We've got an order from an integrator for enclosed cells that hold a turned part in a chuck, carry it from a loading place at the front to a working place at the back, and turn it there under a marking head. The first goes to one customer's site, then about 12 a year. The head is theirs, so leave room to mount it, something solid to set it against and a way to sense its position. Parts weigh up to 3 kg and are 10 to 65 mm across, sticking out up to 150 mm; now and then there's a ring of up to 150 mm. The head can push 100 N. I want at least 180 mm of travel in under 2 s, half a turn in 4 s, and any angle to a quarter degree. If power or air fails, grip and angle must hold.

The operator stands in a narrow aisle, so nothing may swing out. Loading: chuck centre 0.9 to 1.1 m up, within 300 mm of the front edge, through at least 450 mm of clear width. Keep the cell within 1.4 m wide, 0.75 m deep, 1.8 m high and 200 kg. There's dry dust, no coolant. Guarding to ISO 14120 and ISO 13849-1, and no start with an empty chuck or a tool left in it. Their separate control cabinet gives 24 V and a 48 V, 2.8 A drive for a size 23 stepper; air is 5 bar. Their fixtures bolt on with four M6 on 100 or 125 mm circles; their 160 mm chucks have a 130 mm recess and three M8 on 142 mm.

They were burnt by a discontinued chuck, so we must be able to make the gripping and turning parts from our own drawings, or order them from any specialist. Aim for €17,000 build cost. We have the usual machine-builder's shop (printing, turning, milling, grinding, sheet metal, welding, hardening, coating), with moulders, foundries, forges and extruders on call.

## Design

**What the cell has to withstand**

1. The worst case is 100 N pushing down on the end of a part 150 mm beyond the jaws, 336 mm in front of the table's mounting face. With the part's weight and about 11 kg of rotating parts (an estimate), that tips the table with 100 × 0.336 + 29 × 0.26 + 108 × 0.10 = 52 N m.
2. The same push on the rim of a 150 mm ring needs 100 × 0.075 = 7.5 N m at the spindle.
3. About 20 kg slides with a part in the chuck, also an estimate.

**A door that stays out of the aisle**

4. A hinged door would swing into the aisle. A lifting door for a 645 mm high opening would need about 2.2 m of height. A sliding door costs only width, so the cabinet is 1140 mm wide inside and the door parks on the left, in front of the valve and cables. Its travel is 574 mm. Shut, it enters a notch in the side rail, and a bent jamb closes the gap to the right post.
5. The frame is 40 mm slotted aluminium profile, so the site's head can be mounted anywhere along a slot. Panels are 3 mm aluminium sheet, 27 kg in all. In steel they would add about 50 kg and break the 200 kg limit.
6. The deck is 12 mm steel plate, about 70 kg, on a welded tube stand. Milling the whole deck flat would cost more than it gives. Instead, a 222 × 400 mm aluminium sub-plate is milled, with both rail seats cut in one set-up.

**Two places, one straight move**

7. Only two positions are needed, so an air cylinder does the work of a servo screw for less money. A rod cylinder of even 180 mm stroke is about 460 mm long when extended, longer than the 400 mm rails. A magnetically coupled rodless cylinder is 319 mm over its caps and has no rod seal in the dust.
8. A 25 mm bore at 0.5 MPa gives π/4 × 25² × 0.5 = 245 N. The magnets hold 400 N. At the rear, this force keeps a stop dog on a damper, so a 100 N push towards the front does not move the slide.
9. The damper takes ½ × 20 × 0.2² + 245 × 0.01 = 2.9 J of its 8 J. At the front, the air cushion and end cap stop the slide.
10. Two size 15 rails stand 101.6 mm apart. About the left-hand rail the overhang's moment is 46 N m, which lifts the right-hand rail's blocks with about 46 / 0.1016 = 450 N, against a rating of 11.4 kN.
11. The table stands on a 13 mm upright. Its own foot screws sit 6.5 mm from the tipping edge and would alone see 52 / 0.0065 = 8 kN. Two gussets put screws 50 mm back, where each sees about 0.4 kN.

**Turning, and staying put**

12. The size 23 motor gives 0.38 N m at 900 rpm. A belt drive, using half of the motor's 1 N m at low speed, would need 7.5 / 0.5 = 15:1, so two stages, plus a brake. A 90:1 worm at 40 % efficiency gives 0.38 × 90 × 0.4 = 13.7 N m at 60°/s, rated as 13.6, and its 4.3° lead angle locks without power.
13. The gear set is dual-lead. Moving a 1 mm shim from the nut to the worm's shoulder takes up 0.03 mm of backlash, and the motor stays in line.
14. The spindle runs in two 60 × 76 × 8 mm angular-contact bearings, back to back. About 49 N m across their 68 mm ball circle is a couple of 0.7 kN, against a 6 kN rating. Greased labyrinths with 0.2 mm gaps are meant to keep dry dust out.
15. The table top has M6 threads on both circles. A turned adapter carries the chuck and has the site's 130 mm register and 142 mm bolt circle.

**Gripping 8 to 176 mm without power**

16. An air chuck needs a rotary feed and can lose its grip with the air. Collets would need dozens of sizes. A three-jaw scroll chuck worked by a key covers 8 to 72 mm and locks itself. Its top jaws turn round to grip 66 to 176 mm.
17. A catalogue chuck would cost less and run truer, but the customer wants parts we can make. The body is ductile iron. The scroll, pinions and jaws are case-hardened 16MnCr5. The adapter still accepts a catalogue chuck.

**Hands, keys and empty chucks**

18. A two-channel safety relay, not part of the cell, powers motor and valves only while the door is shut, the light curtain is clear and the emergency stop is out. The curtain does not fill the opening, so the door is the guard.
19. The chuck key's holder in the deck has a switch, and a cycle starts only with the key there and a part in the chuck. At the working place, an optical sensor looks for the part 29 mm beyond the jaws. Alone, it would let an empty chuck travel there first, so a second sensor looks up through the deck at the loading place, 12 mm beyond the jaws. A 10 mm bar is 124 mm above its lens and a 150 mm ring 54 mm, within its reach of 15 to 200 mm; the roof is 714 mm away. While the slide is at the rear this sensor must see nothing, or the next start is refused, so dust on the lens cannot pass for a part.
20. A column beside the work carries two adjustable switches for the head, two buffers and a stop block to set it against. A bolted hatch covers a 290 × 393 mm opening behind the working place.
21. When the door opens, the valve's middle position empties both chambers. Check valves would hold the slide for keying, but a jam that came free could drive it at a hand with up to 245 N. A full chamber holds 103 cm³ and its throttle, set for 200 mm/s, lets out 98 cm³/s, so about a quarter of the force is left after 1 s. A hand at ISO 13855's 1.6 m/s crosses the 79 mm from door to chuck in 0.05 s, so the door must stay locked until the chambers are empty. The model's interlock has no lock yet; the lock's delay is to be tested.
22. While the chuck is keyed, a catch holds the slide at the front: the operator lets a 6 mm spring bolt into a notch in the carriage. If it is left in, the cylinder's 245 N load it with only 9 N/mm² in shear and at most 245 × 6 / 21.2 = 69 N/mm² in bending, the slide stays on its front switch, and the controller stops the cycle.
23. Before each run to the rear, the controller switches the valve to the front, then opens the service unit's soft-start valve and waits 2 s. The rear chamber fills slowly while the slide rests on its front stop. Without that air the exhaust throttles could not brake, and up to 245 × 0.21 = 51 J would meet the 8 J damper. The wait adds to the cycle, not to the travel. After a stop away from the front, the front chamber is empty too and cannot cushion the slide. The same order then brings it back slowly, and the 2 s count from the front switch; the speed of this return is to be tested. The slide's run-on and its first stroke after refilling are to be tested.

**Making twelve a year**

- No part needs a mould or a casting pattern; the door sills' section needs an extruder's die.
- Panels, deck, sensor plates and brackets are laser-cut; brackets are bent once.
- Frame bars are sawn from profile, with their cores tapped.
- Slide plates, table base and coupling housing are milled from 6061. Table top and adapter are turned from it.
- Spindle and clamp rings are turned from C45.
- Chuck parts are turned or milled, hardened where they wear, then ground on their guides, seats and journals. The spiral and jaw teeth stay as milled, because we have no scroll grinder.
- Bought: guides, cylinder, damper, spring bolt, gear set, bearings, motor, encoder, switches, sensors, curtain, valve, connectors and fasteners.

**Cables and tubes**

- Motor, encoder and home-switch leads meet in one wrapped harness with a plug, then loop to the rear rail. The harness swings with the slide.
- Electrical lines leave through one rear connector. Air enters at a service unit with a dump valve.

**Assembly and service**

1. Weld and paint the stand; bolt on the deck, then the lower frame and posts.
2. Fit rails and cylinder to the sub-plate and screw it down. Add carriage, upright, gussets, yoke, stop dog and slide catch.
3. Build the table on the bench: bearings, spindle with wheel, worm, top, housing, motor. Bolt it to the upright, and the adapter to the table.
4. Build the chuck, winding in jaws A, B and C in that order. Bolt it on from the front.
5. Add sensors, valve and cables, the door between its sills, then top frame, walls, curtain and buttons. Connect the remaining leads last.

With the valve off, both chambers empty and the slide rolls freely. Set the catch before keying the chuck and draw it before the start. Before clearing a jam, wait 5 s for the air to leave. Wipe the lens in the deck whenever the cell is swept.

**Check against the brief**

- Part of 3 kg, 10 to 65 mm, rings to 150 mm: met in diameter, 8 to 72 and 66 to 176 mm; missed for rings too narrow for the loading place's sensor.
- 150 mm sticking out: met, 173 mm to the buffers.
- 100 N push: met on thrust, torque, guides and bearings by the sums above; deflection and the jaws' hold on a long part to be tested.
- Travel: met, 210 mm. Time: 210 / 200 = 1.05 s plus damping, to be tested.
- Half a turn: 3 s plus ramps, to be tested.
- Quarter degree: backlash 0.05° and motor step 0.02°; gear error to be tested.
- Hold without power or air: scroll and worm lock themselves; the worm under a vibrating head is to be tested.
- Nothing swings out: met.
- Loading: met, centre 995 mm up, 248 mm from the front edge, 520 mm clear width above the buttons.
- Size: met, 1233 × 672 × 1587 mm over feet, screw heads and air unit.
- Mass: about 180 kg estimated, to be weighed.
- Dust: labyrinths are not lip seals; to be tested.
- Fixtures, chucks, motor drive and air: met. The encoder also needs 5 V, which the brief does not offer: the integrator must agree to add it, or the cell needs a 24 to 5 V converter.
- Head setting and sensing: met with column stops and two switches. Head mounting: the slots are there, but room and stiffness are not shown until the integrator gives the head's size and mass.
- Guarding standards: not met yet. The door lock is missing, the hatch's screws are not captive as ISO 14120 asks, and the stop circuits' performance level is to be calculated with the safety relay, which the integrator has yet to confirm. Then to be validated on the finished cell.
- Key left in: met. Empty chuck: met as a start condition, since without a part the loading place's sensor has nothing within its 200 mm; whether it sees thin bars and rings is to be tested. Its light spot is 8 mm wide, so a part that ends less than 12 + 4 = 16 mm beyond the jaws must be gripped further out before the cell starts. A ring or disc narrower than 16 mm plus its grip cannot reach the light, and the cell refuses it. This stays open: the buyer must name his narrowest ring, and a sensor that looks between the jaws at its rim must be added for it. At the rear, parts that end short of the beam need the lens re-aimed.
- Own spares: met; the gear set is ordered to drawing.
- €17,000: not costed; quotes and shop hours are to be added up before release. The air slide, profile frame and absence of moulds and patterns serve it; the home-made chuck works against it.

A weak spot I accept if the marking head allows it, which the integrator is to be asked: more run-out than a catalogue chuck. Two are unsolved: the harness hangs on its leads and needs a bracket on the coupling housing, and the slide gives way under the key if the operator forgets the catch, which must be changed to engage by itself.

design.py (build123d, millimetres) builds the pieces and their assembly, and ends with product, the parts list, where each made piece names the folder of its shop programs. Its other words: bodies: what moves as one, the first standing still; joins: how the copies of a body hold; joints: a tree, each at 0 in the pose drawn; stops: copies that meet at the end of a range; couples: gears, screws, belts and cables; cables: drawn only; order: each copy with the way it comes from, and how far; show: about six seconds of the product at work; in_place: wound, tied or threaded where it sits; yearly: how many are made in a year; spec: the ratings, loads, sizes and flows of such a product; lead: screwed in along its way; drives: what moves each axis; tools: tool points with their payload. Part 1 of 5:

FILE: design.py
"""Enclosed chuck positioning cell: an air slide carries a worm rotary table and a three-jaw scroll chuck."""

import math
from typing import NamedTuple

from build123d import *


# x = 0 is the table's mounting face, y = 0 the chuck's axis; heights named _Z are above the deck unless a section says otherwise.

# ---------------------------------------------------------------- fasteners
PITCH = {2: 0.4, 3: 0.5, 4: 0.7, 5: 0.8, 6: 1, 8: 1.25, 12: 1.75}  # ISO 261, coarse
CLEARANCE = {2: 2.4, 3: 3.4, 4: 4.5, 5: 5.5, 6: 6.6, 8: 9}  # ISO 273, medium
COUNTERBORE = {3: 6, 4: 7.5, 5: 9.5, 6: 11, 8: 14}
CAP_HEAD = {2: (3.8, 1.5), 3: (5.5, 2.5), 4: (7, 3), 5: (8.5, 4), 6: (10, 5), 8: (13, 6)}  # ISO 4762: head, key
BUTTON_HEAD = {3: (5.7, 2), 4: (7.6, 2.5), 5: (9.5, 3), 6: (10.5, 4), 8: (14, 5)}  # ISO 7380: head, key
SUNK_HEAD = 2.24  # ISO 10642: head over thread
LEAD_IN, PRESS = 0.5, 0.02  # a dowel's hole is reamed that much under where it is pressed in, and over where it slides
EDGE_BREAK = 0.3  # on cut edges that a hand meets, and on the mouths of dowel seats

# ---------------------------------------------------------------- stand and deck
DECK_HEIGHT = 860  # above the floor
DECK_T, DECK_CORNER = 12, 40
DECK_HOLE_D, DECK_HOLE_AT = 50, (-229, -26)
SPARE_HOLES_AT = [(-275, -98), (-124, -98), (-57, 46)]
TUBE, TUBE_H, TUBE_WALL, TUBE_R = 40, 60, 2.5, 4
STAND_RIGHT, STAND_FRONT = 204, -453
STAND_LEFT, STAND_REAR = -984, 142
FOOT_H, FOOT_OUT, FOOT_PLATE_T, BRACE_HEIGHT = 31, 15, 12, 180
LEG_L = DECK_HEIGHT - DECK_T - FOOT_PLATE_T - FOOT_OUT - FOOT_H
LONG_TUBE_L = STAND_RIGHT - STAND_LEFT - 2 * TUBE
SHORT_TUBE_L = STAND_REAR - STAND_FRONT - 2 * TUBE
DECK_SCREW_OUT, DECK_SCREW_SPAN = 6, 350  # under the side rails; eye bolts in these threads lift the bare deck onto its stand

# ---------------------------------------------------------------- cabinet
PROFILE, PROFILE_R, CORE_D = 40, 4, 6.8  # slotted profile 40 x 40, slot 8
SLOT_W, SLOT_LIP, SLOT_ROOM, SLOT_DEEP, SLOT_FLOOR = 8, 4.5, 20, 12.2, 13.2
VOID, VOID_SPAN, CORE_THREAD = 6, 29.5, 22
INNER_RIGHT, INNER_FRONT, INNER_REAR = 180, -415, 104
INNER_LEFT, CABINET_H = -960, 720
INNER_W, INNER_DEPTH = INNER_RIGHT - INNER_LEFT, INNER_REAR - INNER_FRONT
MID_X, MID_Y = (INNER_LEFT + INNER_RIGHT) / 2, (INNER_FRONT + INNER_REAR) / 2
POST_X = (INNER_LEFT - PROFILE / 2, INNER_RIGHT + PROFILE / 2)
POST_Y = (INNER_FRONT - PROFILE / 2, INNER_REAR + PROFILE / 2)
POST_L, MID_POST_L = CABINET_H - PROFILE, CABINET_H - 2 * PROFILE
MID_POST_X, CURTAIN_POST_X, COLUMN_AT = -310, -530, (-395, -21)
SHEET_T = 3
OUTER_W, OUTER_DEPTH = INNER_W + 2 * PROFILE, INNER_DEPTH + 2 * PROFILE
LONG_FIXINGS = [MID_X + s for s in (-510, 0, 510)]  # screws along the long rails
SIDE_FIXINGS = [MID_Y + s for s in (-240, 240)]
SIDE_RAIL_SCREWS, REAR_RAIL_SCREWS = (-227.5, 227.5), (-530, 0, 530)  # down through the bottom rails into the deck, from each rail's middle
ANGLE_LEG, ANGLE_SCREW = 25, 16  # inner corner connector, from the corner
POST_KEY_OUT = PROFILE / 2 - SLOT_LIP / 2  # a dowel in the mouth of a slot keeps a post from turning
JAMB_GAP, JAMB_SCREWS = 3, (-230, 0, 230)
WINDOW_X, WINDOW_Z, WINDOW_R = (-286, 4), (167, 560), 10
HATCH_BOLT_X, HATCH_BOLT_Z, HATCH_RIM = (-385, 67), (176, 358, 540), 30
SILL_Y, SILL_STEP, SILL_BACK, SILL_H = -352, 14, 7, 35
SILL_FIXINGS, PARTITION_FIXINGS = (-480, -160, 160, 480), (-530, -40, 40, 530)
TRACK_Z, TRACK_W, TRACK_H, TRACK_WALL, TRACK_PITCH, TRACK_FIRST = 25.5, 17, 8, 1.5, 80, -535
TRACK_HOLES = [TRACK_FIRST + k * TRACK_PITCH for k in range(14)]
TRACK_SCREWS, TRACK_OPEN = TRACK_HOLES[1::2], TRACK_HOLES[::2]
TRACK_SLOT = 6  # the track is ordered with slots under its screw heads, which take up the pitch error of track and sill
DOOR_Y, DOOR_EDGE, DOOR_GAP = -369, -381, 6  # its inner face, its free edge, its gap to the deck
DOOR_NOTCH_W, DOOR_NOTCH, DOOR_NOTCH_AT = 8, 13, DOOR_Y - SHEET_T / 2 - MID_Y  # the door runs into the side rails, its key 20 into the interlock
DOOR_TRAVEL = INNER_RIGHT + DOOR_NOTCH - DOOR_EDGE
PARTITION_EDGE, RETURN_H, RETURN_R, RETURN_Z = -386, 21, 4, (86, 680)  # a return keeps fingers out from behind the door
GLIDER_X, GLIDER_SCREW_Z = (-856, -485), 20
DOOR_KEY_X, DOOR_KEY_Z = -422, (59, 73)
HANDLE_X, HANDLE_Z, HANDLE_H = -452, (510, 610), 27  # 25 clear of a curtain bar at either end of the travel
CONNECTOR_AT, CONNECTOR_CUT, CONNECTOR_SPAN = (-720, 130), (112, 35), (130, 32)  # size 24 B bulkhead housing
SERVICE_UNIT_AT, SERVICE_UNIT_SPAN, DUMP_LEAD_X = (-860, 240), 80, 22
VALVE_AT, VALVE_SPAN, COIL_SPAN, EARTH_AT = (-580, -200), 44, 104, (-790, 10)
RISERS_AT = [(-690 - 30 * k, -60) for k in range(5)]  # where the cables of the buttons, the key switch and the loading sensor come up through the deck
KEY_AT, KEY_PIN_AT = (-670, -390), (-60, 9)  # the chuck key's holder; two pins keep the bar clear of the door
KEY_HOLE_D = 14.25  # guides the key's shank past its switch

# ---------------------------------------------------------------- guards and sensors
BUTTON_X, BUTTON_Y, STOP_BUTTON_X = (-422, 80), -423, -850
CASE, CASE_H, CASE_LID_H, CASE_WALL, CASE_SCREWS = 68, 32, 19, 2.5, 56
CASE_FIXINGS, CASE_CABLE_Y, CASE_CABLE_D = (-18, 18), 26, 9
GROMMET_D, GROMMET_BORE, GROMMET_LIP, CASE_GROMMET_Z, BOX_GROMMET_AT = 10, 7, 1.5, 20, (11, 14)  # for walls of 2.5
CURTAIN_W, CURTAIN_DEPTH, CURTAIN_OFF, CURTAIN_Z, CURTAIN_CAP, CURTAIN_LUG = 32, 25, 7, 108, 30, 44
CURTAIN_L = 508
INTERLOCK_X, INTERLOCK_Y, INTERLOCK_S, INTERLOCK_L, INTERLOCK_HEAD = 174, -363, 32, 98, 23
INTERLOCK_SCREWS, INTERLOCK_SLOT = (40, 88), 11  # from its nose
PROX_Y, PROX_Z, PROX_GAP, PROX_L = (-222, 40), 62, 1.2, 33  # the gap to the yoke is set by the nuts
PROX_PLUG_L, PROX_SCREWS, COLUMN_PROX_OUT = 9, (-12, 12), 21
SENSOR_BOX_AT, SENSOR_BOX = (-298, 252), (56, 106, 23)
BOX_POCKET_X, BOX_POCKET_FOOT, BOX_FLOOR, BOX_POCKET_R = (-6, 22), CASE_WALL - SENSOR_BOX[1] / 2, 5, 3.5
BOX_MOUNTS = [(MID_POST_X - SENSOR_BOX_AT[0], y) for y in (-30, 30)]
BOX_LID_SCREWS = [(x, y) for x in (-25, 25) for y in (-26, 32)]
POWER_LAMP_AT, SIGNAL_LAMP_AT, TRIMMER_AT, TEST_POINT_AT = (-1, 32), (0, 14), (0, -25), (18, 14)
BOARD_X, BOARD_Y, BOARD_T, BOARD_R, BOARD_LIFT = (-5, 21), (-45, 68), 1.6, 2, 4
BOARD_SCREWS, BOARD_HOLE_D = [(14, -25), (8, 46)], 3.2
COLUMN_PLATE_W, UPPER_PLATE_Z, LOWER_PLATE_Z = 72, (361, 480), (194, 246)
COLUMN_PROX_X, COLUMN_PROX_Z = 42, (214, 462)  # from the column
UPPER_PLATE_SCREWS, LOWER_PLATE_SCREWS = (380, 460), (206, 234)
STOP_BLOCK_X, STOP_BLOCK_Z, STOP_BLOCK_H, STOP_BLOCK_T = (-16, 28), 58, 20, 12
EYE_X, EYE_Z, EYE_PLATE_SCREW_Z, EYE_SCREWS = -288, 403, 470, (22, 40)
EYE_HEAD_AT, EYE_TARGET_X = (0, 58, 22), -215  # its swivel lens looks at the work on the chuck's axis, just beyond the jaws
LOADING_EYE_AT, LOADING_EYE_UP = (-198, -210), 6  # from the deck it looks up at the work in the loading place
LOADING_EYE_D, LOADING_EYE_THREAD, LOADING_EYE_L, LOADING_NUT_H = 18, 40, 50, 4  # M18 x 1

# ---------------------------------------------------------------- wrapped cable runs, by their corners
WRAP_D, WRAP_WALL, WRAP_PITCH, WRAP_GAP, WRAP_BEND = 18, 1, 20, 2.5, 36
TIE_ASIDE, TIE_BRIDGE, TIE_W, SMALL_TIE_W = 14, 8, 3.6, 2.5
TIE_RISE = TIE_BRIDGE + WRAP_D / 2
SIDE_TIE_Y, REAR_TIE_X, COLUMN_TIE_Z, BUFFER_Z = -18, (80, -80, -245), 345, (60, 92)
PLUG_AT, PLUG_WAY, PLUG_L, PLUG_TAIL, PLUG_BORE = Vector(96, -14, 152), Vector(0.6, 0, -0.8), 58, 10, 13.5
HARNESS_RUN = [Vector(43, 15, 286), PLUG_AT - PLUG_WAY * 28]
HARNESS_TOP = HARNESS_RUN[0] + (HARNESS_RUN[0] - HARNESS_RUN[1]) / 12  # where the three leads meet
HARNESS_SWING = 50  # the harness trails by that angle at the front of the stroke, so that the loop below it keeps its length
LOOP_RUN = [PLUG_AT + PLUG_WAY * (PLUG_L + 22), Vector(182, PLUG_AT.Y, 85), Vector(200, 4, 85)]
PLUG_MIDDLE = PLUG_AT + PLUG_WAY * PLUG_L / 2
WRAP_SWELL, WRAP_STRETCH, WRAP_FLARE = 6.3, 60, 24  # over the connector the wrap grows by that radius and pitch, within that length
TUBE_TIE_AT, TUBE_TIE_L, TUBE_TIE_ANGLE = (-236, 115.3, 60.7), 31, 35
TRUNK_Y, TRUNK_Z = POST_Y[1] - TIE_ASIDE, PROFILE + TIE_RISE
TRUNK_RUN = [(100, TRUNK_Y, TRUNK_Z), (-271, TRUNK_Y, TRUNK_Z), (-302, 79, TRUNK_Z), (-342, 46, 10), (-430, 46, 10)]
BUNDLE_X, BUNDLE_Y = COLUMN_AT[0] + PROFILE / 2 + TIE_RISE, COLUMN_AT[1] + TIE_ASIDE
BUNDLE_BOW_Y = 48  # at the height of the chuck the bundle hangs behind the longest work
COLUMN_RUN = [(BUNDLE_X, BUNDLE_Y, 385), (BUNDLE_X, BUNDLE_Y, 325), (BUNDLE_X - 6, BUNDLE_Y, 250), (BUNDLE_X, BUNDLE_BOW_Y, 160), (BUNDLE_X, BUNDLE_BOW_Y, 55),
              (-304, -50, 12), (-316, -104, 10), (-410, -90, 10)]

# ---------------------------------------------------------------- slide
STROKE, OVERTRAVEL = 210, 5  # the piston has stroke left at the rear, so that air holds the dog on the damper
BED_X, BED_Y, BED_T = (-52, 170), (-298, 102), 12
BED_SCREWS = [(x, y) for x in (-42, 93) for y in (-288, -98)] + [(x, 92) for x in (-42, 58)]
BED_DOWELS, BED_DOWEL_DEEP = [(25, y) for y in (-270, 74)], 7
BED_SLOT = (8, 6 + PRESS)  # the rear dowel places the sub-plate; the front one, in this slot, only aims it
RAIL_X, RAIL_L, RAIL_W, RAIL_CROWN, RAIL_H, RAIL_PITCH, RAIL_SINK = (-25.4, 76.2), 400, 15, 12, 16, 60, 5.3  # profile rail, size 15
RAIL_MID_Y = sum(BED_Y) / 2
RAIL_HOLES = [k * RAIL_PITCH for k in range(-3, 4)]
RAIL_SHOULDER, BLOCK_SHOULDER = (3, 344, 1.5), (5, 130, 3)  # width, length and height of the edges that the rails, and the left rail's blocks, are pushed against
BLOCK_W, BLOCK_L, BLOCK_H, BLOCK_GAP, BLOCK_CAP, BLOCK_HOLES, BLOCK_Y = 34, 38, 24, 4, 10, 26, (-46, 46)
RAIL_EDGES = [((x + RAIL_W / 2, x + RAIL_W / 2 + RAIL_SHOULDER[0]), (RAIL_MID_Y - RAIL_SHOULDER[1] / 2, RAIL_MID_Y + RAIL_SHOULDER[1] / 2)) for x in RAIL_X]
BLOCK_EDGE = ((RAIL_X[0] + BLOCK_W / 2, RAIL_X[0] + BLOCK_W / 2 + BLOCK_SHOULDER[0]), BLOCK_SHOULDER[1])
CARRIAGE_X, CARRIAGE_T = (-50, 118), 10
CARRIAGE_Z = BED_T + BLOCK_H
CARRIAGE_TOP = CARRIAGE_Z + CARRIAGE_T
CATCH_NOTCH, CATCH_NOTCH_Y = (14, 8), -46  # in the carriage's left edge; 2 wider than the bolt, as the cylinder's end cap sets the front position
CATCH_AT, CATCH_Z, CATCH_SCREWS = (-62, CATCH_NOTCH_Y - STROKE), CARRIAGE_Z + CARRIAGE_T / 2, (-9, 9)
CATCH_POST, CATCH_D, CATCH_PITCH, CATCH_L = (18, 30, 52), 12, 1.5, 20
UPRIGHT_T, UPRIGHT_H = 13, 165
UPRIGHT_SCREW_Y, UPRIGHT_DOWEL_Y = (-64, 0, 64), (-24, 24)
GUSSET_FOOT, GUSSET_H, GUSSET_HEAD, GUSSET_TOE, GUSSET_T, GUSSET_Y = 58, 148, 11, 14, 12, (-48, 48)
GUSSET_FOOT_SCREWS, GUSSET_BACK_SCREWS = (15, 37), (45, 110)
CYLINDER_X, CYLINDER_Z, CYLINDER_D, CYLINDER_BORE, CYLINDER_CAP, CYLINDER_CAP_D = 141, 37.5, 26.4, 25, 18, 30
NOSE_D, NOSE_L, NOSE_NUT_AF, NOSE_NUT_H = 22, 14, 30, 8  # M22 x 1.5
PORT_D, PORT_PITCH, PORT_FACE, PORT_DEEP = 9.7, 0.907, 13, 7  # G1/8
SLIDER_S, SLIDER_Y = 38, (-26, 42)
SLIDER_L = SLIDER_Y[1] - SLIDER_Y[0]
CYLINDER_Y = (SLIDER_Y[0] - STROKE - CYLINDER_CAP, SLIDER_Y[1] + OVERTRAVEL + CYLINDER_CAP)
CYLINDER_L = CYLINDER_Y[1] - CYLINDER_Y[0]
FOOT_SCREW_OUT, FOOT_SCREW_SPAN = 18, 32
YOKE_X, YOKE_LEG, YOKE_H, YOKE_T = (107, 161), 11, 21, 9
YOKE_SCREWS = [(113, -19), (113, 35)]
SLIDER_HOLES = (24, 44)  # four M5
DRIVE_Y, DRIVE_SLOT = (sum(SLIDER_Y) - SLIDER_HOLES[1]) / 2, (35, 8.7, 5)  # two screw heads on the slider float in this slot of the yoke
DOG_X, DOG_Y, DOG_T, DOG_HEAD, DOG_H = (72, 101), (-76, 15), 8, 30, 22
DOG_GROOVE = (8, 2)
DOG_SCREWS, DOG_SLOTS, DOG_POCKET = [(86.5, -46), (79.5, 0)], (48, 15.5), (21, 11)  # the second screw, sunk in the head
DAMPER_X, DAMPER_Z, DAMPER_D, DAMPER_L = 97, 58, 12, 83
DAMPER_POST, DAMPER_POST_Y, DAMPER_POST_SCREWS = (24, 16, 58), 90, (-6.5, 6.5)

# ---------------------------------------------------------------- rotary table: z from the mounting face, the worm along x
TABLE, BASE_H, TOP_Z, TOP_H, TABLE_BORE, BASE_HOLES = 152.4, 41, 41.5, 25, 44.5, 125
AXIS_Z = CARRIAGE_TOP + UPRIGHT_H - TABLE / 2  # above the deck
TABLE_DOWELS = [(s * BASE_HOLES / 2, 0) for s in (-1, 1)]
TOP_CIRCLES, TOP_SCREW_R, TOP_RECESS = (100, 125), 28, 1.5
MAGNET_Z, MAGNET_ANGLE = 47.5, -37
BEARING_D, BEARING_OD, BEARING_B, BEARING_Z, BALL_D, BALLS = 60, 76, 8, 7, 4, 30
BEARING_TOP = BEARING_Z + 2 * BEARING_B
OUTER_SHOULDER_D, INNER_SHOULDER_D, CLAMP_GAP = 71.5, 65, 0.4  # the clamp rings bear on the bearings alone
OUTER_RING_D, OUTER_RING_SCREW_R, INNER_RING_SCREW_R, RING_T = 98, 43.5, 26.2, 6
WHEEL_ROOM_D, WHEEL_ROOM_Z, FLANGE_D, WHEEL_SCREW_R = 96, 25.5, 86, 37.5
LABYRINTH_D, LABYRINTH_H, LABYRINTH_GAP, LIP_RELIEF = (120, 144), 2, 0.2, 1  # grease fills the gaps round the base's rib and between the clamp rings
WORM_Y, WORM_Z, MOTOR_SHAFT_D = 51.8, 31.4, 6.35
MODULE, WHEEL_TEETH, WHEEL_W, PRESSURE_ANGLE, HELIX, BACKLASH = 1, 90, 10, 20, 4.3, 0.04
WHEEL_PITCH_R = MODULE * WHEEL_TEETH / 2 / math.cos(math.radians(HELIX))
WHEEL_D, WORM_PITCH_R = 93, WORM_Y - WHEEL_PITCH_R
WORM_LEAD, WORM_TIP_D, WORM_ROOT_D, WORM_THREAD_L = 3.15, 15.3, 10.9, 20
WORM_ROOT_W = WORM_LEAD / 2 + BACKLASH - 2 * (WORM_PITCH_R - WORM_ROOT_D / 2) * math.tan(math.radians(PRESSURE_ANGLE))
THRUST_D, THRUST_OD, THRUST_B, THRUST_DEEP = 6, 17, 9, 35  # double-row angular-contact bearing 30/6, and its seat's depth from the motor side
THRUST_X = (TABLE / 2 - THRUST_DEEP, TABLE / 2 - THRUST_DEEP + THRUST_B)
NEEDLE_X = -34  # drawn cup needle bearing HK1010
NEEDLE_BEARING_BORE = 10  # shaft diameter, inside the needles
NEEDLE_BEARING_OD = 14  # outside diameter, once pressed in
NEEDLE_BEARING_L = 10  # width
NEEDLE_BEARING_NEEDLE = 1.5  # needle diameter
NEEDLE_BEARING_N = 18  # needles
NEEDLE_BEARING_WALL = 0.5  # cup wall
SHIM_D, SHIM_T, SHOULDER_SHIMS, NUT_SHIMS = 9, 1, 1, 2  # each shim that is moved from the nut to the shoulder sets the dual-lead worm deeper and takes up 0.03 of backlash
WORM_NUT_X = THRUST_X[1] + NUT_SHIMS * SHIM_T
WORM_SHANK_D, WORM_END_D, WORM_ENDS, WORM_PASSAGE_D = 10.6, 5, (-36, 87.7), 15.5
WORM_NUT_THREAD, WORM_NUT_PITCH = (WORM_NUT_X - 1, WORM_NUT_X + 8), 0.5
HOUSING, HOUSING_H, HOUSING_BORE, HOUSING_FLOOR, ACCESS_D, ACCESS_Z = 57.2, 35, 28, 2, 24, 15
HOUSING_SCREWS, HOUSING_DOWELS = [(17.3, -17.3), (17.3, 17.3)], [(23, 0)]
SPIGOT_NIP = 0.03  # the spigot is faced that much longer, within 0.01, than the measured depth to its own bearing
SPIGOT_L, SPIGOT_BORE = THRUST_DEEP - THRUST_B + SPIGOT_NIP, 13  # it centres the motor on the worm's bore and clamps the bearing
MOTOR, MOTOR_L, MOTOR_FLANGE, MOTOR_CAP, MOTOR_HOLES, MOTOR_PILOT, MOTOR_SHAFT_L = 56.4, 49, 5, 8, 47.14, 38.1, 21  # NEMA 23
COUPLING_D, COUPLING_L, COUPLING_Z, COUPLING_HUB, COUPLING_RELIEF = 19, 23, 2.5, 7, 7.5
SLEEVE_D, SLEEVE_L, SLEEVE_Y, HOME_LEAD_D = 7.4, 12, -14.5, 5  # the motor lead's sleeve, to which the home lead is tied
ENCODER_D, ENCODER_STAND, ENCODER_H, ENCODER_SCREW_R = 38, 14, 22, 23.5
HOME_SCREW_X, HOME_SCREW_Z, HOME_BEND_X, REED_SCREWS = 11, (6, 19), -1.6, (10, 21)  # from the worm's axis and the housing's foot
ADAPTER_T, ADAPTER_SPIGOT, ADAPTER_PILOT, SLIP = 12.5, 3.2, 3, 0.02  # a register is finished to that play in its mate

# ---------------------------------------------------------------- chuck: z from its back
CHUCK_D, CHUCK_L, CHUCK_ANGLE = 160, 64, -22
CHUCK_BORE, RECESS_D, RECESS, BOLT_R, BOLT_ANGLE = 40, 130, 4, 71, -24  # plain back, size 160
JAW_ANGLES, PINION_ANGLES = (0, 120, 240), (-60, 60, 180)
CAVITY_D, HUB_D, HUB_Z, CEILING_Z, RUNNING = 124.6, 64, 12, 46, 0.1
SLIDING = 0.03  # the scroll is ground to that play on the hub of its own body
WAY_PLAY = 0.06  # of a ground master jaw in its milled way, across it and over the guide ribs
SLOT_WIDE, SLOT_NARROW, SLOT_Z, GUIDE_Z = 22, 14, 42.4, (52, 60)
GREASE_R = 52
PINION_Z, PINION_D, PINION_FACE, KEY_SQUARE, SOCKET_DEEP, SOCKET_R, SOCKET_MOUTH = 22, 30, 78.5, 10, 11, 1.6, (16, 1.5)
PILOT_D, PILOT_END, NECK_D, PINION_HEAD, GROOVE_D, GROOVE_AT, GROOVE_W = 12, 23, 13.8, 65.5, 23, 71, 5
PINION_TEETH, CROWN_TEETH, BEVEL_SPAN, BEVEL_PRESSURE = 10, 60, (44, 60), 30  # module 2 at the outer end
PINION_FLANK, PINION_TIP, PINION_SPACE = 8.7, 11.6, 3.4  # at the outer end: the radii between which the involute runs, and the space at the pitch circle
CROWN_TIP, CROWN_ROOT, ROOT_R = 8.4, 12.6, 0.5  # the scroll's teeth, from the pinion's axis at the outer end
SCROLL_D, SCROLL_WEB_Z, SPIRAL_Z, SCROLL_FLOAT, COVER_GAP = 124, 35.5, 42.5, 0.05, 0.2
SPIRAL_PITCH, SPIRAL_START_R, SPIRAL_ARCS, RIDGE_W = 8, 35, 20, 3.8  # in arcs of 60 degrees
COVER_Z, COVER_T, COVER_RING_D, COVER_SCREW_R, COVER_NOTCH = 4.5, 5, 76, 26.5, 14
LOCK_PIN_D, LOCK_PIN_L, LOCK_PIN_THREAD, LOCK_PIN_OFF, LOCK_PIN_SLOT = 4.8, 30, 8, 14.1, (1, 1.5)
# jaws: x from the gripping nose, z from the seat of the top jaw
JAW_R, JAW_R_RANGE, JAW_SEAT_Z, NOSE_LAND, NOSE_ANGLE = 13, (4, 36), 67, 3, 50
MASTER_X, TOOTH_W, TOOTH_H, TOOTH_RADII, FIRST_TOOTH = (2, 66), 4, 3.3, (62, 32), 6
MASTER_W, MASTER_Z = SLOT_WIDE - WAY_PLAY, CEILING_Z + RUNNING - JAW_SEAT_Z
TONGUE_W, TENON_W, TENON_X, TONGUE_H, JAW_SCREWS = 8, 12.7, 36, 3, (18, 54)  # tongue and groove
TENON_H = 2.5  # its ends pass 0.5 above the chuck's face
JAW_W, JAW_STEPS, RISER_R = 25, [(20, 40), (43, 30.5), (66, 21)], 60  # steps: (outer end, height)
RISER_FLAT, HEEL_LAND, HEEL_BEVEL = 0.6, 10, 6  # a land is ground on the crown of each riser
GRIND_RELIEF = (1.5, 0.5)  # width and depth, beside tongue and tenon
JAW_SCREW_SEAT, SERRATION_W, SERRATION = 9, 1.5, 1.5
NOSE_SERRATIONS = [14.5 + 4.2 * k for k in range(6)]
RISER_SERRATIONS = [(32.5, 36.2), (23, 26.7), (6, 11.5, 16.5)]
KEY_D, KEY_L, KEY_HEAD_D, KEY_HEAD, KEY_TIP_D, KEY_TIP, KEY_BAR_D, KEY_BAR_L = 14, 70, 20, 24, 12, 12, 10, 180
KEY_LEAD = 0.7  # on the flats of key and socket


# ================================================================ holes
FACES = {"+X": (1, 0, 0), "-X": (-1, 0, 0), "+Y": (0, 1, 0), "-Y": (0, -1, 0), "+Z": (0, 0, 1), "-Z": (0, 0, -1)}


class Holes(NamedTuple):
    """Like holes that enter one side of a piece; at lists their mouths."""
    name: str
    face: str
    at: list
    d: float
    depth: float
    kind: str = "drill"  # or tap, ream, flat
    blind: bool = False
    bore: tuple = (0, 0)  # counterbore: diameter, depth
    sink: float = 0  # countersink diameter
    pitch: float = 0


def clear(name, face, at, m, depth, bore=0, sink=0):
    return Holes(name, face, at, CLEARANCE[m], depth, bore=(COUNTERBORE[m], bore) if bore else (0, 0), sink=sink)


def tapped(name, face, at, m, depth, blind=False, pitch=0, bore=(0, 0)):
    return Holes(name, face, at, m, depth, "tap", blind, bore, pitch=pitch or PITCH[m])


def reamed(name, face, at, d, depth, blind=False):
    return Holes(name, face, at, d, depth, "ream", blind, sink=round(d) + 2 * EDGE_BREAK)


def access(name, face, at, d, depth):
    return Holes(name, face, at, d, depth, sink=d + 2 * EDGE_BREAK)


def polar(r, angle):
    return r * math.cos(math.radians(angle)), r * math.sin(math.radians(angle))


def circle_of(r, count, z, start=0):
    return [(*polar(r, start + 360 * k / count), z) for k in range(count)]


def square_of(side, z, centre=(0, 0)):
    return [(centre[0] + i * side / 2, centre[1] + j * side / 2, z) for i in (-1, 1) for j in (-1, 1)]


def level(points, z):
    return [(x, y, z) for x, y in points]


POSTS_AT = [(x, y) for y in POST_Y for x in POST_X] + [(CURTAIN_POST_X, POST_Y[0]), COLUMN_AT]
CASES_X = (*BUTTON_X, STOP_BUTTON_X)
POST_KEYS_AT = [(x + s * POST_KEY_OUT, y) for (x, y), s in zip(POSTS_AT[:2] + POSTS_AT[4:], (1, -1, -1, -1))]
KEY_SWITCH_X = KEY_AT[0] + KEY_D / 2 + PROX_GAP
KEY_BRACKET_X = KEY_SWITCH_X + PROX_L / 2
SILL_SCREW_Y = (SILL_BACK - SILL_STEP) / 2

FOOT_PLATE_HOLES = [tapped("levelling foot", "+Z", [(0, 0, FOOT_PLATE_T)], 12, FOOT_PLATE_T)]
LONG_TUBE_HOLES = [access("way to the curtain post's screw", face, [(POST_Y[0] - STAND_FRONT - TUBE / 2, y, CURTAIN_POST_X - MID_X)], 19, TUBE_WALL)
                   for face, y in zip(("-Y", "+Y"), (-TUBE_H / 2, TUBE_H / 2))]
SHORT_TUBE_HOLES = [
    access("way for the driver", "-Y", [(DECK_SCREW_OUT, -TUBE_H / 2, s * DECK_SCREW_SPAN / 2) for s in (-1, 1)], 15, TUBE_WALL),
    clear("deck screws", "+Y", [(DECK_SCREW_OUT, TUBE_H / 2, s * DECK_SCREW_SPAN / 2) for s in (-1, 1)], 8, TUBE_WALL, sink=CLEARANCE[8] + 2 * EDGE_BREAK)]
DECK_HOLES = [
    clear("curtain post and column", "-Z", level(POSTS_AT[4:], 0), 8, DECK_T, sink=18.4),
    tapped("bottom rails", "+Z", level([(x, MID_Y + y) for x in POST_X for y in SIDE_RAIL_SCREWS] + [(MID_X + x, POST_Y[1]) for x in REAR_RAIL_SCREWS], DECK_T), 6, DECK_T),
    clear("sill", "-Z", [(MID_X + x, SILL_Y + SILL_SCREW_Y, 0) for x in SILL_FIXINGS], 5, DECK_T, sink=11.6),
    tapped("stand", "+Z", [(x, MID_Y + s * DECK_SCREW_SPAN / 2, DECK_T) for s in (-1, 1)
                           for x in (STAND_LEFT + TUBE / 2 - DECK_SCREW_OUT, STAND_RIGHT - TUBE / 2 + DECK_SCREW_OUT)], 8, DECK_T),
    tapped("sub-plate", "+Z", level(BED_SCREWS, DECK_T), 6, DECK_T),
    tapped("spare", "+Z", level(SPARE_HOLES_AT, DECK_T), 5, DECK_T),
    tapped("button boxes", "+Z", [(x + s, BUTTON_Y, DECK_T) for x in CASES_X for s in CASE_FIXINGS], 4, DECK_T),
    tapped("valve", "+Z", [(VALVE_AT[0], VALVE_AT[1] + s * VALVE_SPAN / 2, DECK_T) for s in (-1, 1)], 4, DECK_T),
    tapped("glands under the buttons", "-Z", [(x, BUTTON_Y + CASE_CABLE_Y, 0) for x in CASES_X], 12, DECK_T, pitch=1.5),
    tapped("glands in the cabinet", "+Z", level(RISERS_AT, DECK_T), 12, DECK_T, pitch=1.5),
    tapped("earth", "+Z", level([EARTH_AT], DECK_T), 5, DECK_T),
    tapped("key switch", "-Z", [(KEY_BRACKET_X + PROFILE / 2, KEY_AT[1] + y, 0) for y in PROX_SCREWS], 6, DECK_T),
    reamed("post keys", "+Z", level(POST_KEYS_AT, DECK_T), SLOT_W - PRESS, DECK_T),
    reamed("sub-plate dowels", "+Z", level(BED_DOWELS, DECK_T), 6 - PRESS, DECK_T),
    reamed("key pins", "+Z", [(KEY_AT[0] + KEY_PIN_AT[0], KEY_AT[1] + s * KEY_PIN_AT[1], DECK_T) for s in (-1, 1)], 6 - PRESS, DECK_T),
    Holes("chuck key", "+Z", level([KEY_AT], DECK_T), KEY_HOLE_D, DECK_T),
    clear("slide catch", "-Z", [(CATCH_AT[0], CATCH_AT[1] + y, 0) for y in CATCH_SCREWS], 5, DECK_T, sink=11.6),
    tapped("loading sensor", "+Z", level([LOADING_EYE_AT], DECK_T), LOADING_EYE_D, DECK_T, pitch=1)]
SILL_HOLES = [
    tapped("deck or roof", "-Z", [(x, SILL_SCREW_Y, 0) for x in SILL_FIXINGS], 5, 9.5, True),
    tapped("door track", "-Y", [(x, 0, TRACK_Z) for x in TRACK_SCREWS], 4, SILL_BACK),
    tapped("partition", "+Y", [(x, SILL_BACK, SILL_STEP / 2) for x in PARTITION_FIXINGS], 5, 9, True)]
BED_HOLES = [
    clear("deck screws", "+Z", level(BED_SCREWS, BED_T), 6, BED_T, 6.5),
    tapped("rails", "+Z", [(x, RAIL_MID_Y + y, BED_T) for x in RAIL_X for y in RAIL_HOLES], 4, BED_T),
    tapped("cylinder feet", "+Z", [(CYLINDER_X + s * FOOT_SCREW_SPAN / 2, y, BED_T) for s in (-1, 1)
                                   for y in (CYLINDER_Y[0] - FOOT_SCREW_OUT, CYLINDER_Y[1] + FOOT_SCREW_OUT)], 5, BED_T),
    clear("damper post", "-Z", [(DAMPER_X + x, DAMPER_POST_Y, 0) for x in DAMPER_POST_SCREWS], 5, BED_T, 5.5),
    reamed("deck dowel", "-Z", level(BED_DOWELS[1:], 0), 6 + PRESS, BED_DOWEL_DEEP, True)]
CARRIAGE_HOLES = [
    clear("guide blocks", "+Z", [p for x in RAIL_X for y in BLOCK_Y for p in square_of(BLOCK_HOLES, CARRIAGE_T, (x, y))], 4, CARRIAGE_T, 4.5),
    clear("upright", "-Z", [(UPRIGHT_T / 2, y, 0) for y in UPRIGHT_SCREW_Y], 6, CARRIAGE_T, 6.2),
    clear("gussets", "-Z", [(UPRIGHT_T + x, y, 0) for x in GUSSET_FOOT_SCREWS for y in GUSSET_Y], 5, CARRIAGE_T, 5.5),
    reamed("dowels", "+Z", [(UPRIGHT_T / 2, y, CARRIAGE_T) for y in UPRIGHT_DOWEL_Y], 5 - PRESS, CARRIAGE_T),
    tapped("yoke and stop dog", "+Z", level(YOKE_SCREWS + DOG_SCREWS, CARRIAGE_T), 5, CARRIAGE_T)]
UPRIGHT_FOOT = TABLE / 2 - UPRIGHT_H  # the upright shares the table's axes
UPRIGHT_HOLES = [
    clear("gussets", "+Z", [(UPRIGHT_FOOT + h, y, 0) for h in GUSSET_BACK_SCREWS for y in GUSSET_Y], 5, UPRIGHT_T, 5.5),
    tapped("table", "+Z", square_of(BASE_HOLES, 0), 6, UPRIGHT_T),
    tapped("carriage", "-X", [(UPRIGHT_FOOT, y, -UPRIGHT_T / 2) for y in UPRIGHT_SCREW_Y], 6, 14, True),
    reamed("dowels", "-X", [(UPRIGHT_FOOT, y, -UPRIGHT_T / 2) for y in UPRIGHT_DOWEL_Y], 5 + PRESS, 9, True),
    reamed("table dowels", "+Z", level(TABLE_DOWELS, 0), 5 - PRESS, UPRIGHT_T)]
GUSSET_HOLES = [
    tapped("carriage", "-Y", [(x, 0, 0) for x in GUSSET_FOOT_SCREWS], 5, 13, True),
    tapped("upright", "-X", [(0, y, 0) for y in GUSSET_BACK_SCREWS], 5, 11, True)]
YOKE_HOLES = [clear("carriage", "+Z", level(YOKE_SCREWS, YOKE_H), 5, YOKE_H, 5.5)]
DAMPER_POST_HOLES = [
    tapped("damper", "-Y", [(0, -DAMPER_POST[1] / 2, DAMPER_Z - BED_T)], DAMPER_D, DAMPER_POST[1], pitch=1),
    tapped("sub-plate", "-Z", [(x, 0, 0) for x in DAMPER_POST_SCREWS], 5, 11, True)]
CATCH_POST_HOLES = [
    tapped("plunger", "-X", [(-CATCH_POST[0] / 2, 0, CATCH_Z)], CATCH_D, CATCH_POST[0], pitch=CATCH_PITCH),
    tapped("deck", "-Z", [(0, y, 0) for y in CATCH_SCREWS], 5, 11, True)]
TABLE_BASE_HOLES = [
    clear("mounting screws", "+Z", square_of(BASE_HOLES, BASE_H), 6, BASE_H, 22),
    tapped("clamp ring", "-Z", circle_of(OUTER_RING_SCREW_R, 4, BEARING_Z + CLAMP_GAP, 45), 4, 11.5, True),
    reamed("upright dowels", "-Z", level(TABLE_DOWELS, 0), 5 + PRESS, 9, True),
    tapped("coupling housing", "+X", [(TABLE / 2, WORM_Y + y, WORM_Z - x) for x, y in HOUSING_SCREWS], 4, 8, True),
    reamed("housing dowel", "+X", [(TABLE / 2, WORM_Y + y, WORM_Z - x) for x, y in HOUSING_DOWELS], 3 - PRESS, 5, True),
    tapped("grease nipple", "+Y", [(0, TABLE / 2, WORM_Z)], 6, TABLE / 2 - WORM_Y - WORM_PITCH_R)]
WORM_MOUTH = [(TABLE / 2, WORM_Y, WORM_Z)]
WORM_BORE = [
    Holes("worm", "+X", WORM_MOUTH, WORM_PASSAGE_D, TABLE / 2 - NEEDLE_X - NEEDLE_BEARING_L - 1, "flat", True),
    Holes("needle bearing", "+X", WORM_MOUTH, NEEDLE_BEARING_OD - PRESS, TABLE / 2 - WORM_ENDS[0] + NUT_SHIMS * SHIM_T + 1, "ream", True),
    Holes("thrust bearing", "+X", WORM_MOUTH, THRUST_OD, THRUST_DEEP, "flat", True, sink=THRUST_OD + 0.6)]
FLANGE_Z = (WORM_Z + WHEEL_W / 2, TOP_Z + TOP_RECESS)
SPINDLE_HOLES = [
    clear("worm wheel", "+Z", circle_of(WHEEL_SCREW_R, 4, FLANGE_Z[1], 20), 4, FLANGE_Z[1] - FLANGE_Z[0], 4.2),
    tapped("table top", "+Z", circle_of(TOP_SCREW_R, 4, FLANGE_Z[1]), 5, 10, True),
    reamed("dowels", "+Z", circle_of(TOP_SCREW_R, 2, FLANGE_Z[1], 45), 4 - PRESS, 6, True),
    tapped("clamp ring", "-Z", circle_of(INNER_RING_SCREW_R, 6, BEARING_Z + CLAMP_GAP), 3, 9, True)]
WHEEL_HOLES = [tapped("spindle", "+Z", circle_of(WHEEL_SCREW_R, 4, WHEEL_W / 2, 20 + MAGNET_ANGLE), 4, WHEEL_W)]
OUTER_RING_HOLES = [clear("base", "-Z", circle_of(OUTER_RING_SCREW_R, 4, 0, 45), 4, RING_T, sink=9.2)]
INNER_RING_HOLES = [clear("spindle", "-Z", circle_of(INNER_RING_SCREW_R, 6, 0), 3, RING_T, 3.2)]
TABLE_TOP_HOLES = [
    clear("spindle", "+Z", circle_of(TOP_SCREW_R, 4, TOP_H), 5, TOP_H - TOP_RECESS, 6.5),
    tapped("load", "+Z", [p for d in TOP_CIRCLES for p in circle_of(d / 2, 4, TOP_H, 45)], 6, 13, True),
    reamed("dowels", "-Z", circle_of(TOP_SCREW_R, 2, TOP_RECESS, 45), 4 + PRESS, 7, True),
    Holes("home magnet", "+X", [(TABLE / 2, 0, MAGNET_Z - TOP_Z)], 6.1, 3.1, "flat", True)]
HOUSING_HOLES = [
    clear("table base", "+Z", level(HOUSING_SCREWS, HOUSING_H), 4, HOUSING_H, 7),
    tapped("motor", "+Z", square_of(MOTOR_HOLES, HOUSING_H), 5, 10, True),
    tapped("home bracket", "-Y", [(HOME_SCREW_X, -HOUSING / 2, z) for z in HOME_SCREW_Z], 3, 7, True),
    reamed("dowel", "-Z", level(HOUSING_DOWELS, 0), 3 + PRESS, 6, True),
    Holes("worm shaft", "-Z", [(0, 0, -SPIGOT_L)], SPIGOT_BORE, SPIGOT_L + HOUSING_FLOOR)]
SCALLOP_D, SCALLOP_AT = COUNTERBORE[6] + 1, (BASE_HOLES / 2 - WORM_Y, (BASE_HOLES - TABLE) / 2)  # one of the table's screws passes the spigot
ADAPTER_HOLES = [
    clear("table top", "+Z", circle_of(TOP_CIRCLES[0] / 2, 4, ADAPTER_T + ADAPTER_SPIGOT, 45 + MAGNET_ANGLE - CHUCK_ANGLE), 6, ADAPTER_T + ADAPTER_SPIGOT, 6.5),
    tapped("chuck", "+Z", circle_of(BOLT_R, 3, ADAPTER_T, BOLT_ANGLE), 8, ADAPTER_T)]
LOCK_PINS_AT = [tuple((Rot(0, 0, a) * Pos(GROOVE_AT, LOCK_PIN_OFF)).position) for a in PINION_ANGLES]
CHUCK_HOLES = [
    clear("mounting bolts", "+Z", circle_of(BOLT_R, 3, CHUCK_L, BOLT_ANGLE), 8, CHUCK_L, 11),
    tapped("grease nipple", "+Z", circle_of(GREASE_R, 1, CHUCK_L, PINION_ANGLES[0]), 6, CHUCK_L - CEILING_Z, bore=(14, 11)),
    tapped("cover", "-Z", circle_of(COVER_SCREW_R, 3, HUB_Z), 6, 14, True),
    Holes("lock pins", "-Z", LOCK_PINS_AT, 5, LOCK_PIN_L + 2, blind=True),
    tapped("lock pin heads", "-Z", LOCK_PINS_AT, 6, LOCK_PIN_THREAD + 2, True)]
COVER_HOLES = [clear("hub", "-Z", circle_of(COVER_SCREW_R, 3, COVER_Z), 6, HUB_Z - COVER_Z, 3.5)]
MASTER_HOLES = [tapped("top jaw", "+Z", [(x, 0, TONGUE_H) for x in JAW_SCREWS], 8, 15.5, True, bore=(11, TONGUE_H))]
TOP_JAW_HOLES = [clear("master jaw", "+Z", [(x, 0, JAW_STEPS[0][1]) for x in JAW_SCREWS], 8, JAW_STEPS[0][1], JAW_STEPS[0][1] - JAW_SCREW_SEAT)]
KEY_HOLES = [Holes("bar", "+X", [(KEY_HEAD_D / 2, 0, KEY_HEAD / 2)], KEY_BAR_D, KEY_HEAD_D, "ream")]
SENSOR_BOX_HOLES = [
    clear("post", "+Z", level(BOX_MOUNTS, SENSOR_BOX[2]), 4, SENSOR_BOX[2]),
    tapped("lid", "+Z", level(BOX_LID_SCREWS, SENSOR_BOX[2]), 2, 6, True),
    tapped("board", "-Z", level(BOARD_SCREWS, 0), 3, BOX_FLOOR),
    Holes("grommet", "-Y", [(BOX_GROMMET_AT[0], -SENSOR_BOX[1] / 2, BOX_GROMMET_AT[1])], GROMMET_D, CASE_WALL)]
SENSOR_LID_HOLES = [
    clear("post", "+Z", level(BOX_MOUNTS, SHEET_T), 4, SHEET_T),
    clear("box", "+Z", level(BOX_LID_SCREWS, SHEET_T), 2, SHEET_T),
    Holes("light pipe and trimmer", "+Z", level([POWER_LAMP_AT, TRIMMER_AT], SHEET_T), 4, SHEET_T, "ream"),
    Holes("signal lamp and test point", "+Z", level([SIGNAL_LAMP_AT, TEST_POINT_AT], SHEET_T), 3, SHEET_T)]
EYE_PLATE_HOLES = [tapped("part sensor", "+Z", [(0, y, SHEET_T) for y in EYE_SCREWS], 3, SHEET_T)]
STOP_BLOCK_HOLES = [clear("column", "+Z", [(0, 0, STOP_BLOCK_T)], 6, STOP_BLOCK_T)]


class Bracket(NamedTuple):
    """A bent angle, inside radius t. Slots are (distance from the heel, across, width, length, angle)."""
    t: float
    foot: float
    leg: float
    width: float
    corner: float
    foot_slots: list
    leg_slots: list


CYLINDER_FOOT = Bracket(3, 27, 48, 44, 4, [(FOOT_SCREW_OUT, s * FOOT_SCREW_SPAN / 2, 5.5, 0, 0) for s in (-1, 1)], [(CYLINDER_Z - BED_T, 0, NOSE_D + 0.4, 0, 0)])
PROX_BRACKET = Bracket(2, 30, 32, 40, 3, [(PROFILE / 2, y, 6.6, 0, 0) for y in PROX_SCREWS], [(PROX_Z - PROFILE, 0, 8.4, 26, 90)])
HOME_BRACKET = Bracket(2, 29, 27, 23, 1, [(HOME_SCREW_X - HOME_BEND_X + x, 0, 3.4, 18, 90) for x in (0, 10)], [(z, 0, 3.4, 0, 0) for z in REED_SCREWS])
JAMB = Bracket(2, 32, DOOR_Y - SHEET_T - JAMB_GAP - INNER_FRONT, MID_POST_L - 2, 2, [(PROFILE / 2, z, CLEARANCE[6], 0, 0) for z in JAMB_SCREWS], [])

# ================================================================ turned outlines: (r, z) with z rising; a third number is a chamfer
SPINDLE_OUTSIDE = [(BEARING_D / 2, BEARING_Z + CLAMP_GAP, LEAD_IN), (BEARING_D / 2, BEARING_TOP), ((INNER_SHOULDER_D - SLIP) / 2, BEARING_TOP, 0.3),
                   ((INNER_SHOULDER_D - SLIP) / 2, FLANGE_Z[0]), ((FLANGE_D - SLIP) / 2, FLANGE_Z[0], 0.3), ((FLANGE_D - SLIP) / 2, FLANGE_Z[1], 0.3)]
SPINDLE_INSIDE = [(TABLE_BORE / 2, BEARING_Z + CLAMP_GAP, LEAD_IN), (TABLE_BORE / 2, FLANGE_Z[1], LEAD_IN)]
OUTER_RING_OUTSIDE = [((OUTER_RING_D - 2 * RUNNING) / 2, z, 0.3) for z in (0, RING_T)]
LIP_R = INNER_SHOULDER_D / 2 + LABYRINTH_GAP
OUTER_RING_INSIDE = [(LIP_R, 0, 0.3), (LIP_R, RING_T - LIP_RELIEF), (OUTER_SHOULDER_D / 2, RING_T - LIP_RELIEF), (OUTER_SHOULDER_D / 2, RING_T, 0.3)]
INNER_RING_OUTSIDE = [(INNER_SHOULDER_D / 2, z, 0.3) for z in (0, RING_T)]
INNER_RING_INSIDE = [(TABLE_BORE / 2, z, 0.3) for z in (0, RING_T)]
WHEEL_OUTSIDE = [(WHEEL_D / 2, z) for z in (-WHEEL_W / 2, WHEEL_W / 2)]
WHEEL_INSIDE = [(INNER_SHOULDER_D / 2, s * WHEEL_W / 2, LEAD_IN) for s in (-1, 1)]
TOP_OUTSIDE = [(TABLE / 2, z, LEAD_IN) for z in (0, TOP_H)]
TOP_INSIDE = [(FLANGE_D / 2, 0, 0.3), (FLANGE_D / 2, TOP_RECESS), (TABLE_BORE / 2, TOP_RECESS, 0.3), (TABLE_BORE / 2, TOP_H, 0.3)]
TOP_GROOVE_D = (LABYRINTH_D[0] - 2 * LABYRINTH_GAP, LABYRINTH_D[1] + 2 * LABYRINTH_GAP)
WORM_SHOULDERS = (NEEDLE_X + NEEDLE_BEARING_L + NUT_SHIMS * SHIM_T + 2, THRUST_X[0] - SHOULDER_SHIMS * SHIM_T)
WORM_OUTSIDE = [(NEEDLE_BEARING_BORE / 2, WORM_ENDS[0], 1), (NEEDLE_BEARING_BORE / 2, WORM_SHOULDERS[0]), (WORM_SHANK_D / 2, WORM_SHOULDERS[0]), (WORM_SHANK_D / 2, -WORM_THREAD_L / 2),
                (WORM_TIP_D / 2, 2 - WORM_THREAD_L / 2), (WORM_TIP_D / 2, WORM_THREAD_L / 2 - 2), (WORM_SHANK_D / 2, WORM_THREAD_L / 2),
                (WORM_SHANK_D / 2, WORM_SHOULDERS[1], LEAD_IN), (THRUST_D / 2, WORM_SHOULDERS[1]), (THRUST_D / 2, WORM_NUT_THREAD[1], 0.3),
                (WORM_END_D / 2, WORM_NUT_THREAD[1]), (WORM_END_D / 2, WORM_ENDS[1], LEAD_IN)]
ADAPTER_OUTSIDE = [((TABLE_BORE - SLIP) / 2, -ADAPTER_PILOT, LEAD_IN), ((TABLE_BORE - SLIP) / 2, 0), (CHUCK_D / 2, 0, LEAD_IN), (CHUCK_D / 2, ADAPTER_T, LEAD_IN),
                   ((RECESS_D - SLIP) / 2, ADAPTER_T), ((RECESS_D - SLIP) / 2, ADAPTER_T + ADAPTER_SPIGOT, LEAD_IN)]
ADAPTER_INSIDE = [(CHUCK_BORE / 2, z, LEAD_IN) for z in (-ADAPTER_PILOT, ADAPTER_T + ADAPTER_SPIGOT)]
CHUCK_OUTSIDE = [(CHUCK_D / 2, 0, LEAD_IN), (CHUCK_D / 2, CHUCK_L, 1)]

CHUCK_INSIDE = [(RECESS_D / 2, 0, LEAD_IN), (RECESS_D / 2, RECESS), (CAVITY_D / 2, RECESS, LEAD_IN), (CAVITY_D / 2, HUB_Z), (CHUCK_BORE / 2, HUB_Z, LEAD_IN), (CHUCK_BORE / 2, CHUCK_L, 1)]
COVER_OUTSIDE = [(CAVITY_D / 2 - RUNNING, COVER_Z, 0.3), (CAVITY_D / 2 - RUNNING, COVER_Z + COVER_T, LEAD_IN), (COVER_RING_D / 2, COVER_Z + COVER_T), (COVER_RING_D / 2, SCROLL_WEB_Z - COVER_GAP, LEAD_IN)]
COVER_INSIDE = [(CHUCK_BORE / 2, COVER_Z, 0.3), (CHUCK_BORE / 2, HUB_Z, 0.3), (HUB_D / 2 + RUNNING, HUB_Z), (HUB_D / 2 + RUNNING, SCROLL_WEB_Z - COVER_GAP, LEAD_IN)]
CROWN_SLOPE = CROWN_TIP / BEVEL_SPAN[1]
SCROLL_OUTSIDE = [(r, PINION_Z + CROWN_SLOPE * r) for r in (BEVEL_SPAN[0] + 1, SCROLL_D / 2)] + [(SCROLL_D / 2, SPIRAL_Z)]
SCROLL_INSIDE = [(BEVEL_SPAN[0], SCROLL_OUTSIDE[0][1]), (BEVEL_SPAN[0], SCROLL_WEB_Z), (HUB_D / 2, SCROLL_WEB_Z, LEAD_IN), (HUB_D / 2, SPIRAL_Z)]
PILOT_R, JOURNAL_R = (PILOT_D - RUNNING) / 2, (PINION_D - RUNNING) / 2
PINION_OUTSIDE = [(PILOT_R, PILOT_END, 0.8), (PILOT_R, BEVEL_SPAN[0]), (PINION_TIP * BEVEL_SPAN[0] / BEVEL_SPAN[1], BEVEL_SPAN[0]), (PINION_TIP, BEVEL_SPAN[1]),
                  (PINION_TIP, PINION_HEAD), (JOURNAL_R, PINION_HEAD, LEAD_IN), (JOURNAL_R, PINION_FACE, 1)]
PINION_GROOVES = [(NECK_D, BEVEL_SPAN[1], PINION_HEAD), (GROOVE_D, GROOVE_AT - GROOVE_W / 2, GROOVE_AT + GROOVE_W / 2)]  # diameter, from, to
LOCK_PIN_OUTSIDE = [(3, 0, LEAD_IN), (3, LOCK_PIN_THREAD - 0.6), (LOCK_PIN_D / 2, LOCK_PIN_THREAD), (LOCK_PIN_D / 2, LOCK_PIN_L, LEAD_IN)]
KEY_OUTSIDE = [(KEY_TIP_D / 2, -KEY_L, (KEY_TIP_D - KEY_SQUARE) / 2 + RUNNING + KEY_LEAD), (KEY_TIP_D / 2, KEY_TIP - KEY_L), (KEY_D / 2, 2 * KEY_TIP - KEY_L),
               (KEY_D / 2, 0), (KEY_HEAD_D / 2, 0, LEAD_IN), (KEY_HEAD_D / 2, KEY_HEAD, 1)]
KEY_GRIP_R, KEY_SEAT_R = (KEY_BAR_D - RUNNING) / 2, KEY_BAR_D / 2 + PRESS
KEY_BAR_OUTSIDE = [(KEY_GRIP_R, -KEY_BAR_L / 2, 1), (KEY_GRIP_R, -KEY_HEAD_D / 2 - 1), *[(KEY_SEAT_R, s * KEY_HEAD_D / 2) for s in (-1, 1)],
                   (KEY_GRIP_R, KEY_HEAD_D / 2 + 1), (KEY_GRIP_R, KEY_BAR_L / 2, 1)]


# ================================================================ features, used inside BuildPart or BuildSketch
def drill(sets):
    for h in sets:
        with Locations(*[Plane(p, z_dir=FACES[h.face]) for p in h.at]):
            if h.bore[0]:
                CounterBoreHole(h.d / 2, h.bore[0] / 2, h.bore[1], h.depth)
            elif h.sink:
                CounterSinkHole(h.d / 2, h.sink / 2, h.depth, 90)
            else:
                Hole(h.d / 2, h.depth)
            if h.kind == "tap" and h.blind:  # the core hole runs three pitches on
                Hole((h.d - h.pitch) / 2, h.depth + 3 * h.pitch)


def span(size):
    """A size is a pair of limits, or a width about zero."""
    return size if isinstance(size, tuple) else (-size / 2, size / 2)


def block(x, y, z, mode=Mode.ADD):
    x, y, z = span(x), span(y), span(z)
    with Locations((x[0], y[0], z[0])):
        Box(x[1] - x[0], y[1] - y[0], z[1] - z[0], align=Align.MIN, mode=mode)


def rod(d, z, mode=Mode.ADD, on=Plane.XY):
    z = span(z)
    with Locations(on.offset(sum(z) / 2)):
        Cylinder(d / 2, z[1] - z[0], mode=mode)


def field(x, y, r=0, mode=Mode.ADD):
    x, y = span(x), span(y)
    with Locations((sum(x) / 2, sum(y) / 2)):
        if r:
            RectangleRounded(x[1] - x[0], y[1] - y[0], r, mode=mode)
        else:
            Rectangle(x[1] - x[0], y[1] - y[0], mode=mode)


def pad(x, y, z, r, mode=Mode.ADD):
    """A block with round upright corners."""
    with BuildSketch(Plane.XY.offset(z[0])) as outline:
        field(x, y, r)
    extrude(outline.sketch, z[1] - z[0], mode=mode)


def pierce(points, d, length=0, angle=0):
    with Locations(*points):
        if length:
            SlotOverall(length, d, angle, mode=Mode.SUBTRACT)
        else:
            Circle(d / 2, mode=Mode.SUBTRACT)


def hexagon(af, z, mode=Mode.ADD):
    with BuildSketch(Plane.XY.offset(z[0])) as outline:
        RegularPolygon(af / 2, 6, major_radius=False)
    extrude(outline.sketch, z[1] - z[0], mode=mode)


def pan_head():
    """The cross-recessed head of a bought unit's own screw."""
    rod(5, (0, 1.5))
    for x, y in ((2.8, 0.7), (0.7, 2.8)):
        block(x, y, (0.5, 1.5), Mode.SUBTRACT)


def half_section(outside, inside=None):
    """The closed half section of a turned piece, with its chamfers cut."""
    corners = outside + (inside or [(0, outside[0][1]), (0, outside[-1][1])])[::-1]
    points = []
    for k, (r, z, *size) in enumerate(corners):
        for other in (corners[k - 1], corners[(k + 1) % len(corners)]) if size else ():
            share = size[0] / math.dist((r, z), other[:2])
            points.append((r + (other[0] - r) * share, z + (other[1] - z) * share))
        if not size:
            points.append((r, z))
    return points


def turned(outside, inside=None, mode=Mode.ADD):
    with BuildSketch(Plane.XZ) as section:
        Polygon(*half_section(outside, inside), align=None)
    revolve(section.sketch, Axis.Z, mode=mode)


# ================================================================ stand and deck
def steel_tube(length, height, holes=()):
    with BuildPart() as tube:
        with BuildSketch():
            field(TUBE, height, TUBE_R)
            field(TUBE - 2 * TUBE_WALL, height - 2 * TUBE_WALL, TUBE_R - TUBE_WALL, Mode.SUBTRACT)
        extrude(amount=length / 2, both=True)
        drill(holes)
    return tube.part


def make_leg():
    return steel_tube(LEG_L, TUBE)


def make_long_tube():
    return steel_tube(LONG_TUBE_L, TUBE_H, LONG_TUBE_HOLES)


def make_short_tube():
    return steel_tube(SHORT_TUBE_L, TUBE_H, SHORT_TUBE_HOLES)


def flat_piece(outline, thickness, holes=()):
    with BuildPart() as plate:
        extrude(outline, thickness)
        drill(holes)
    return plate.part
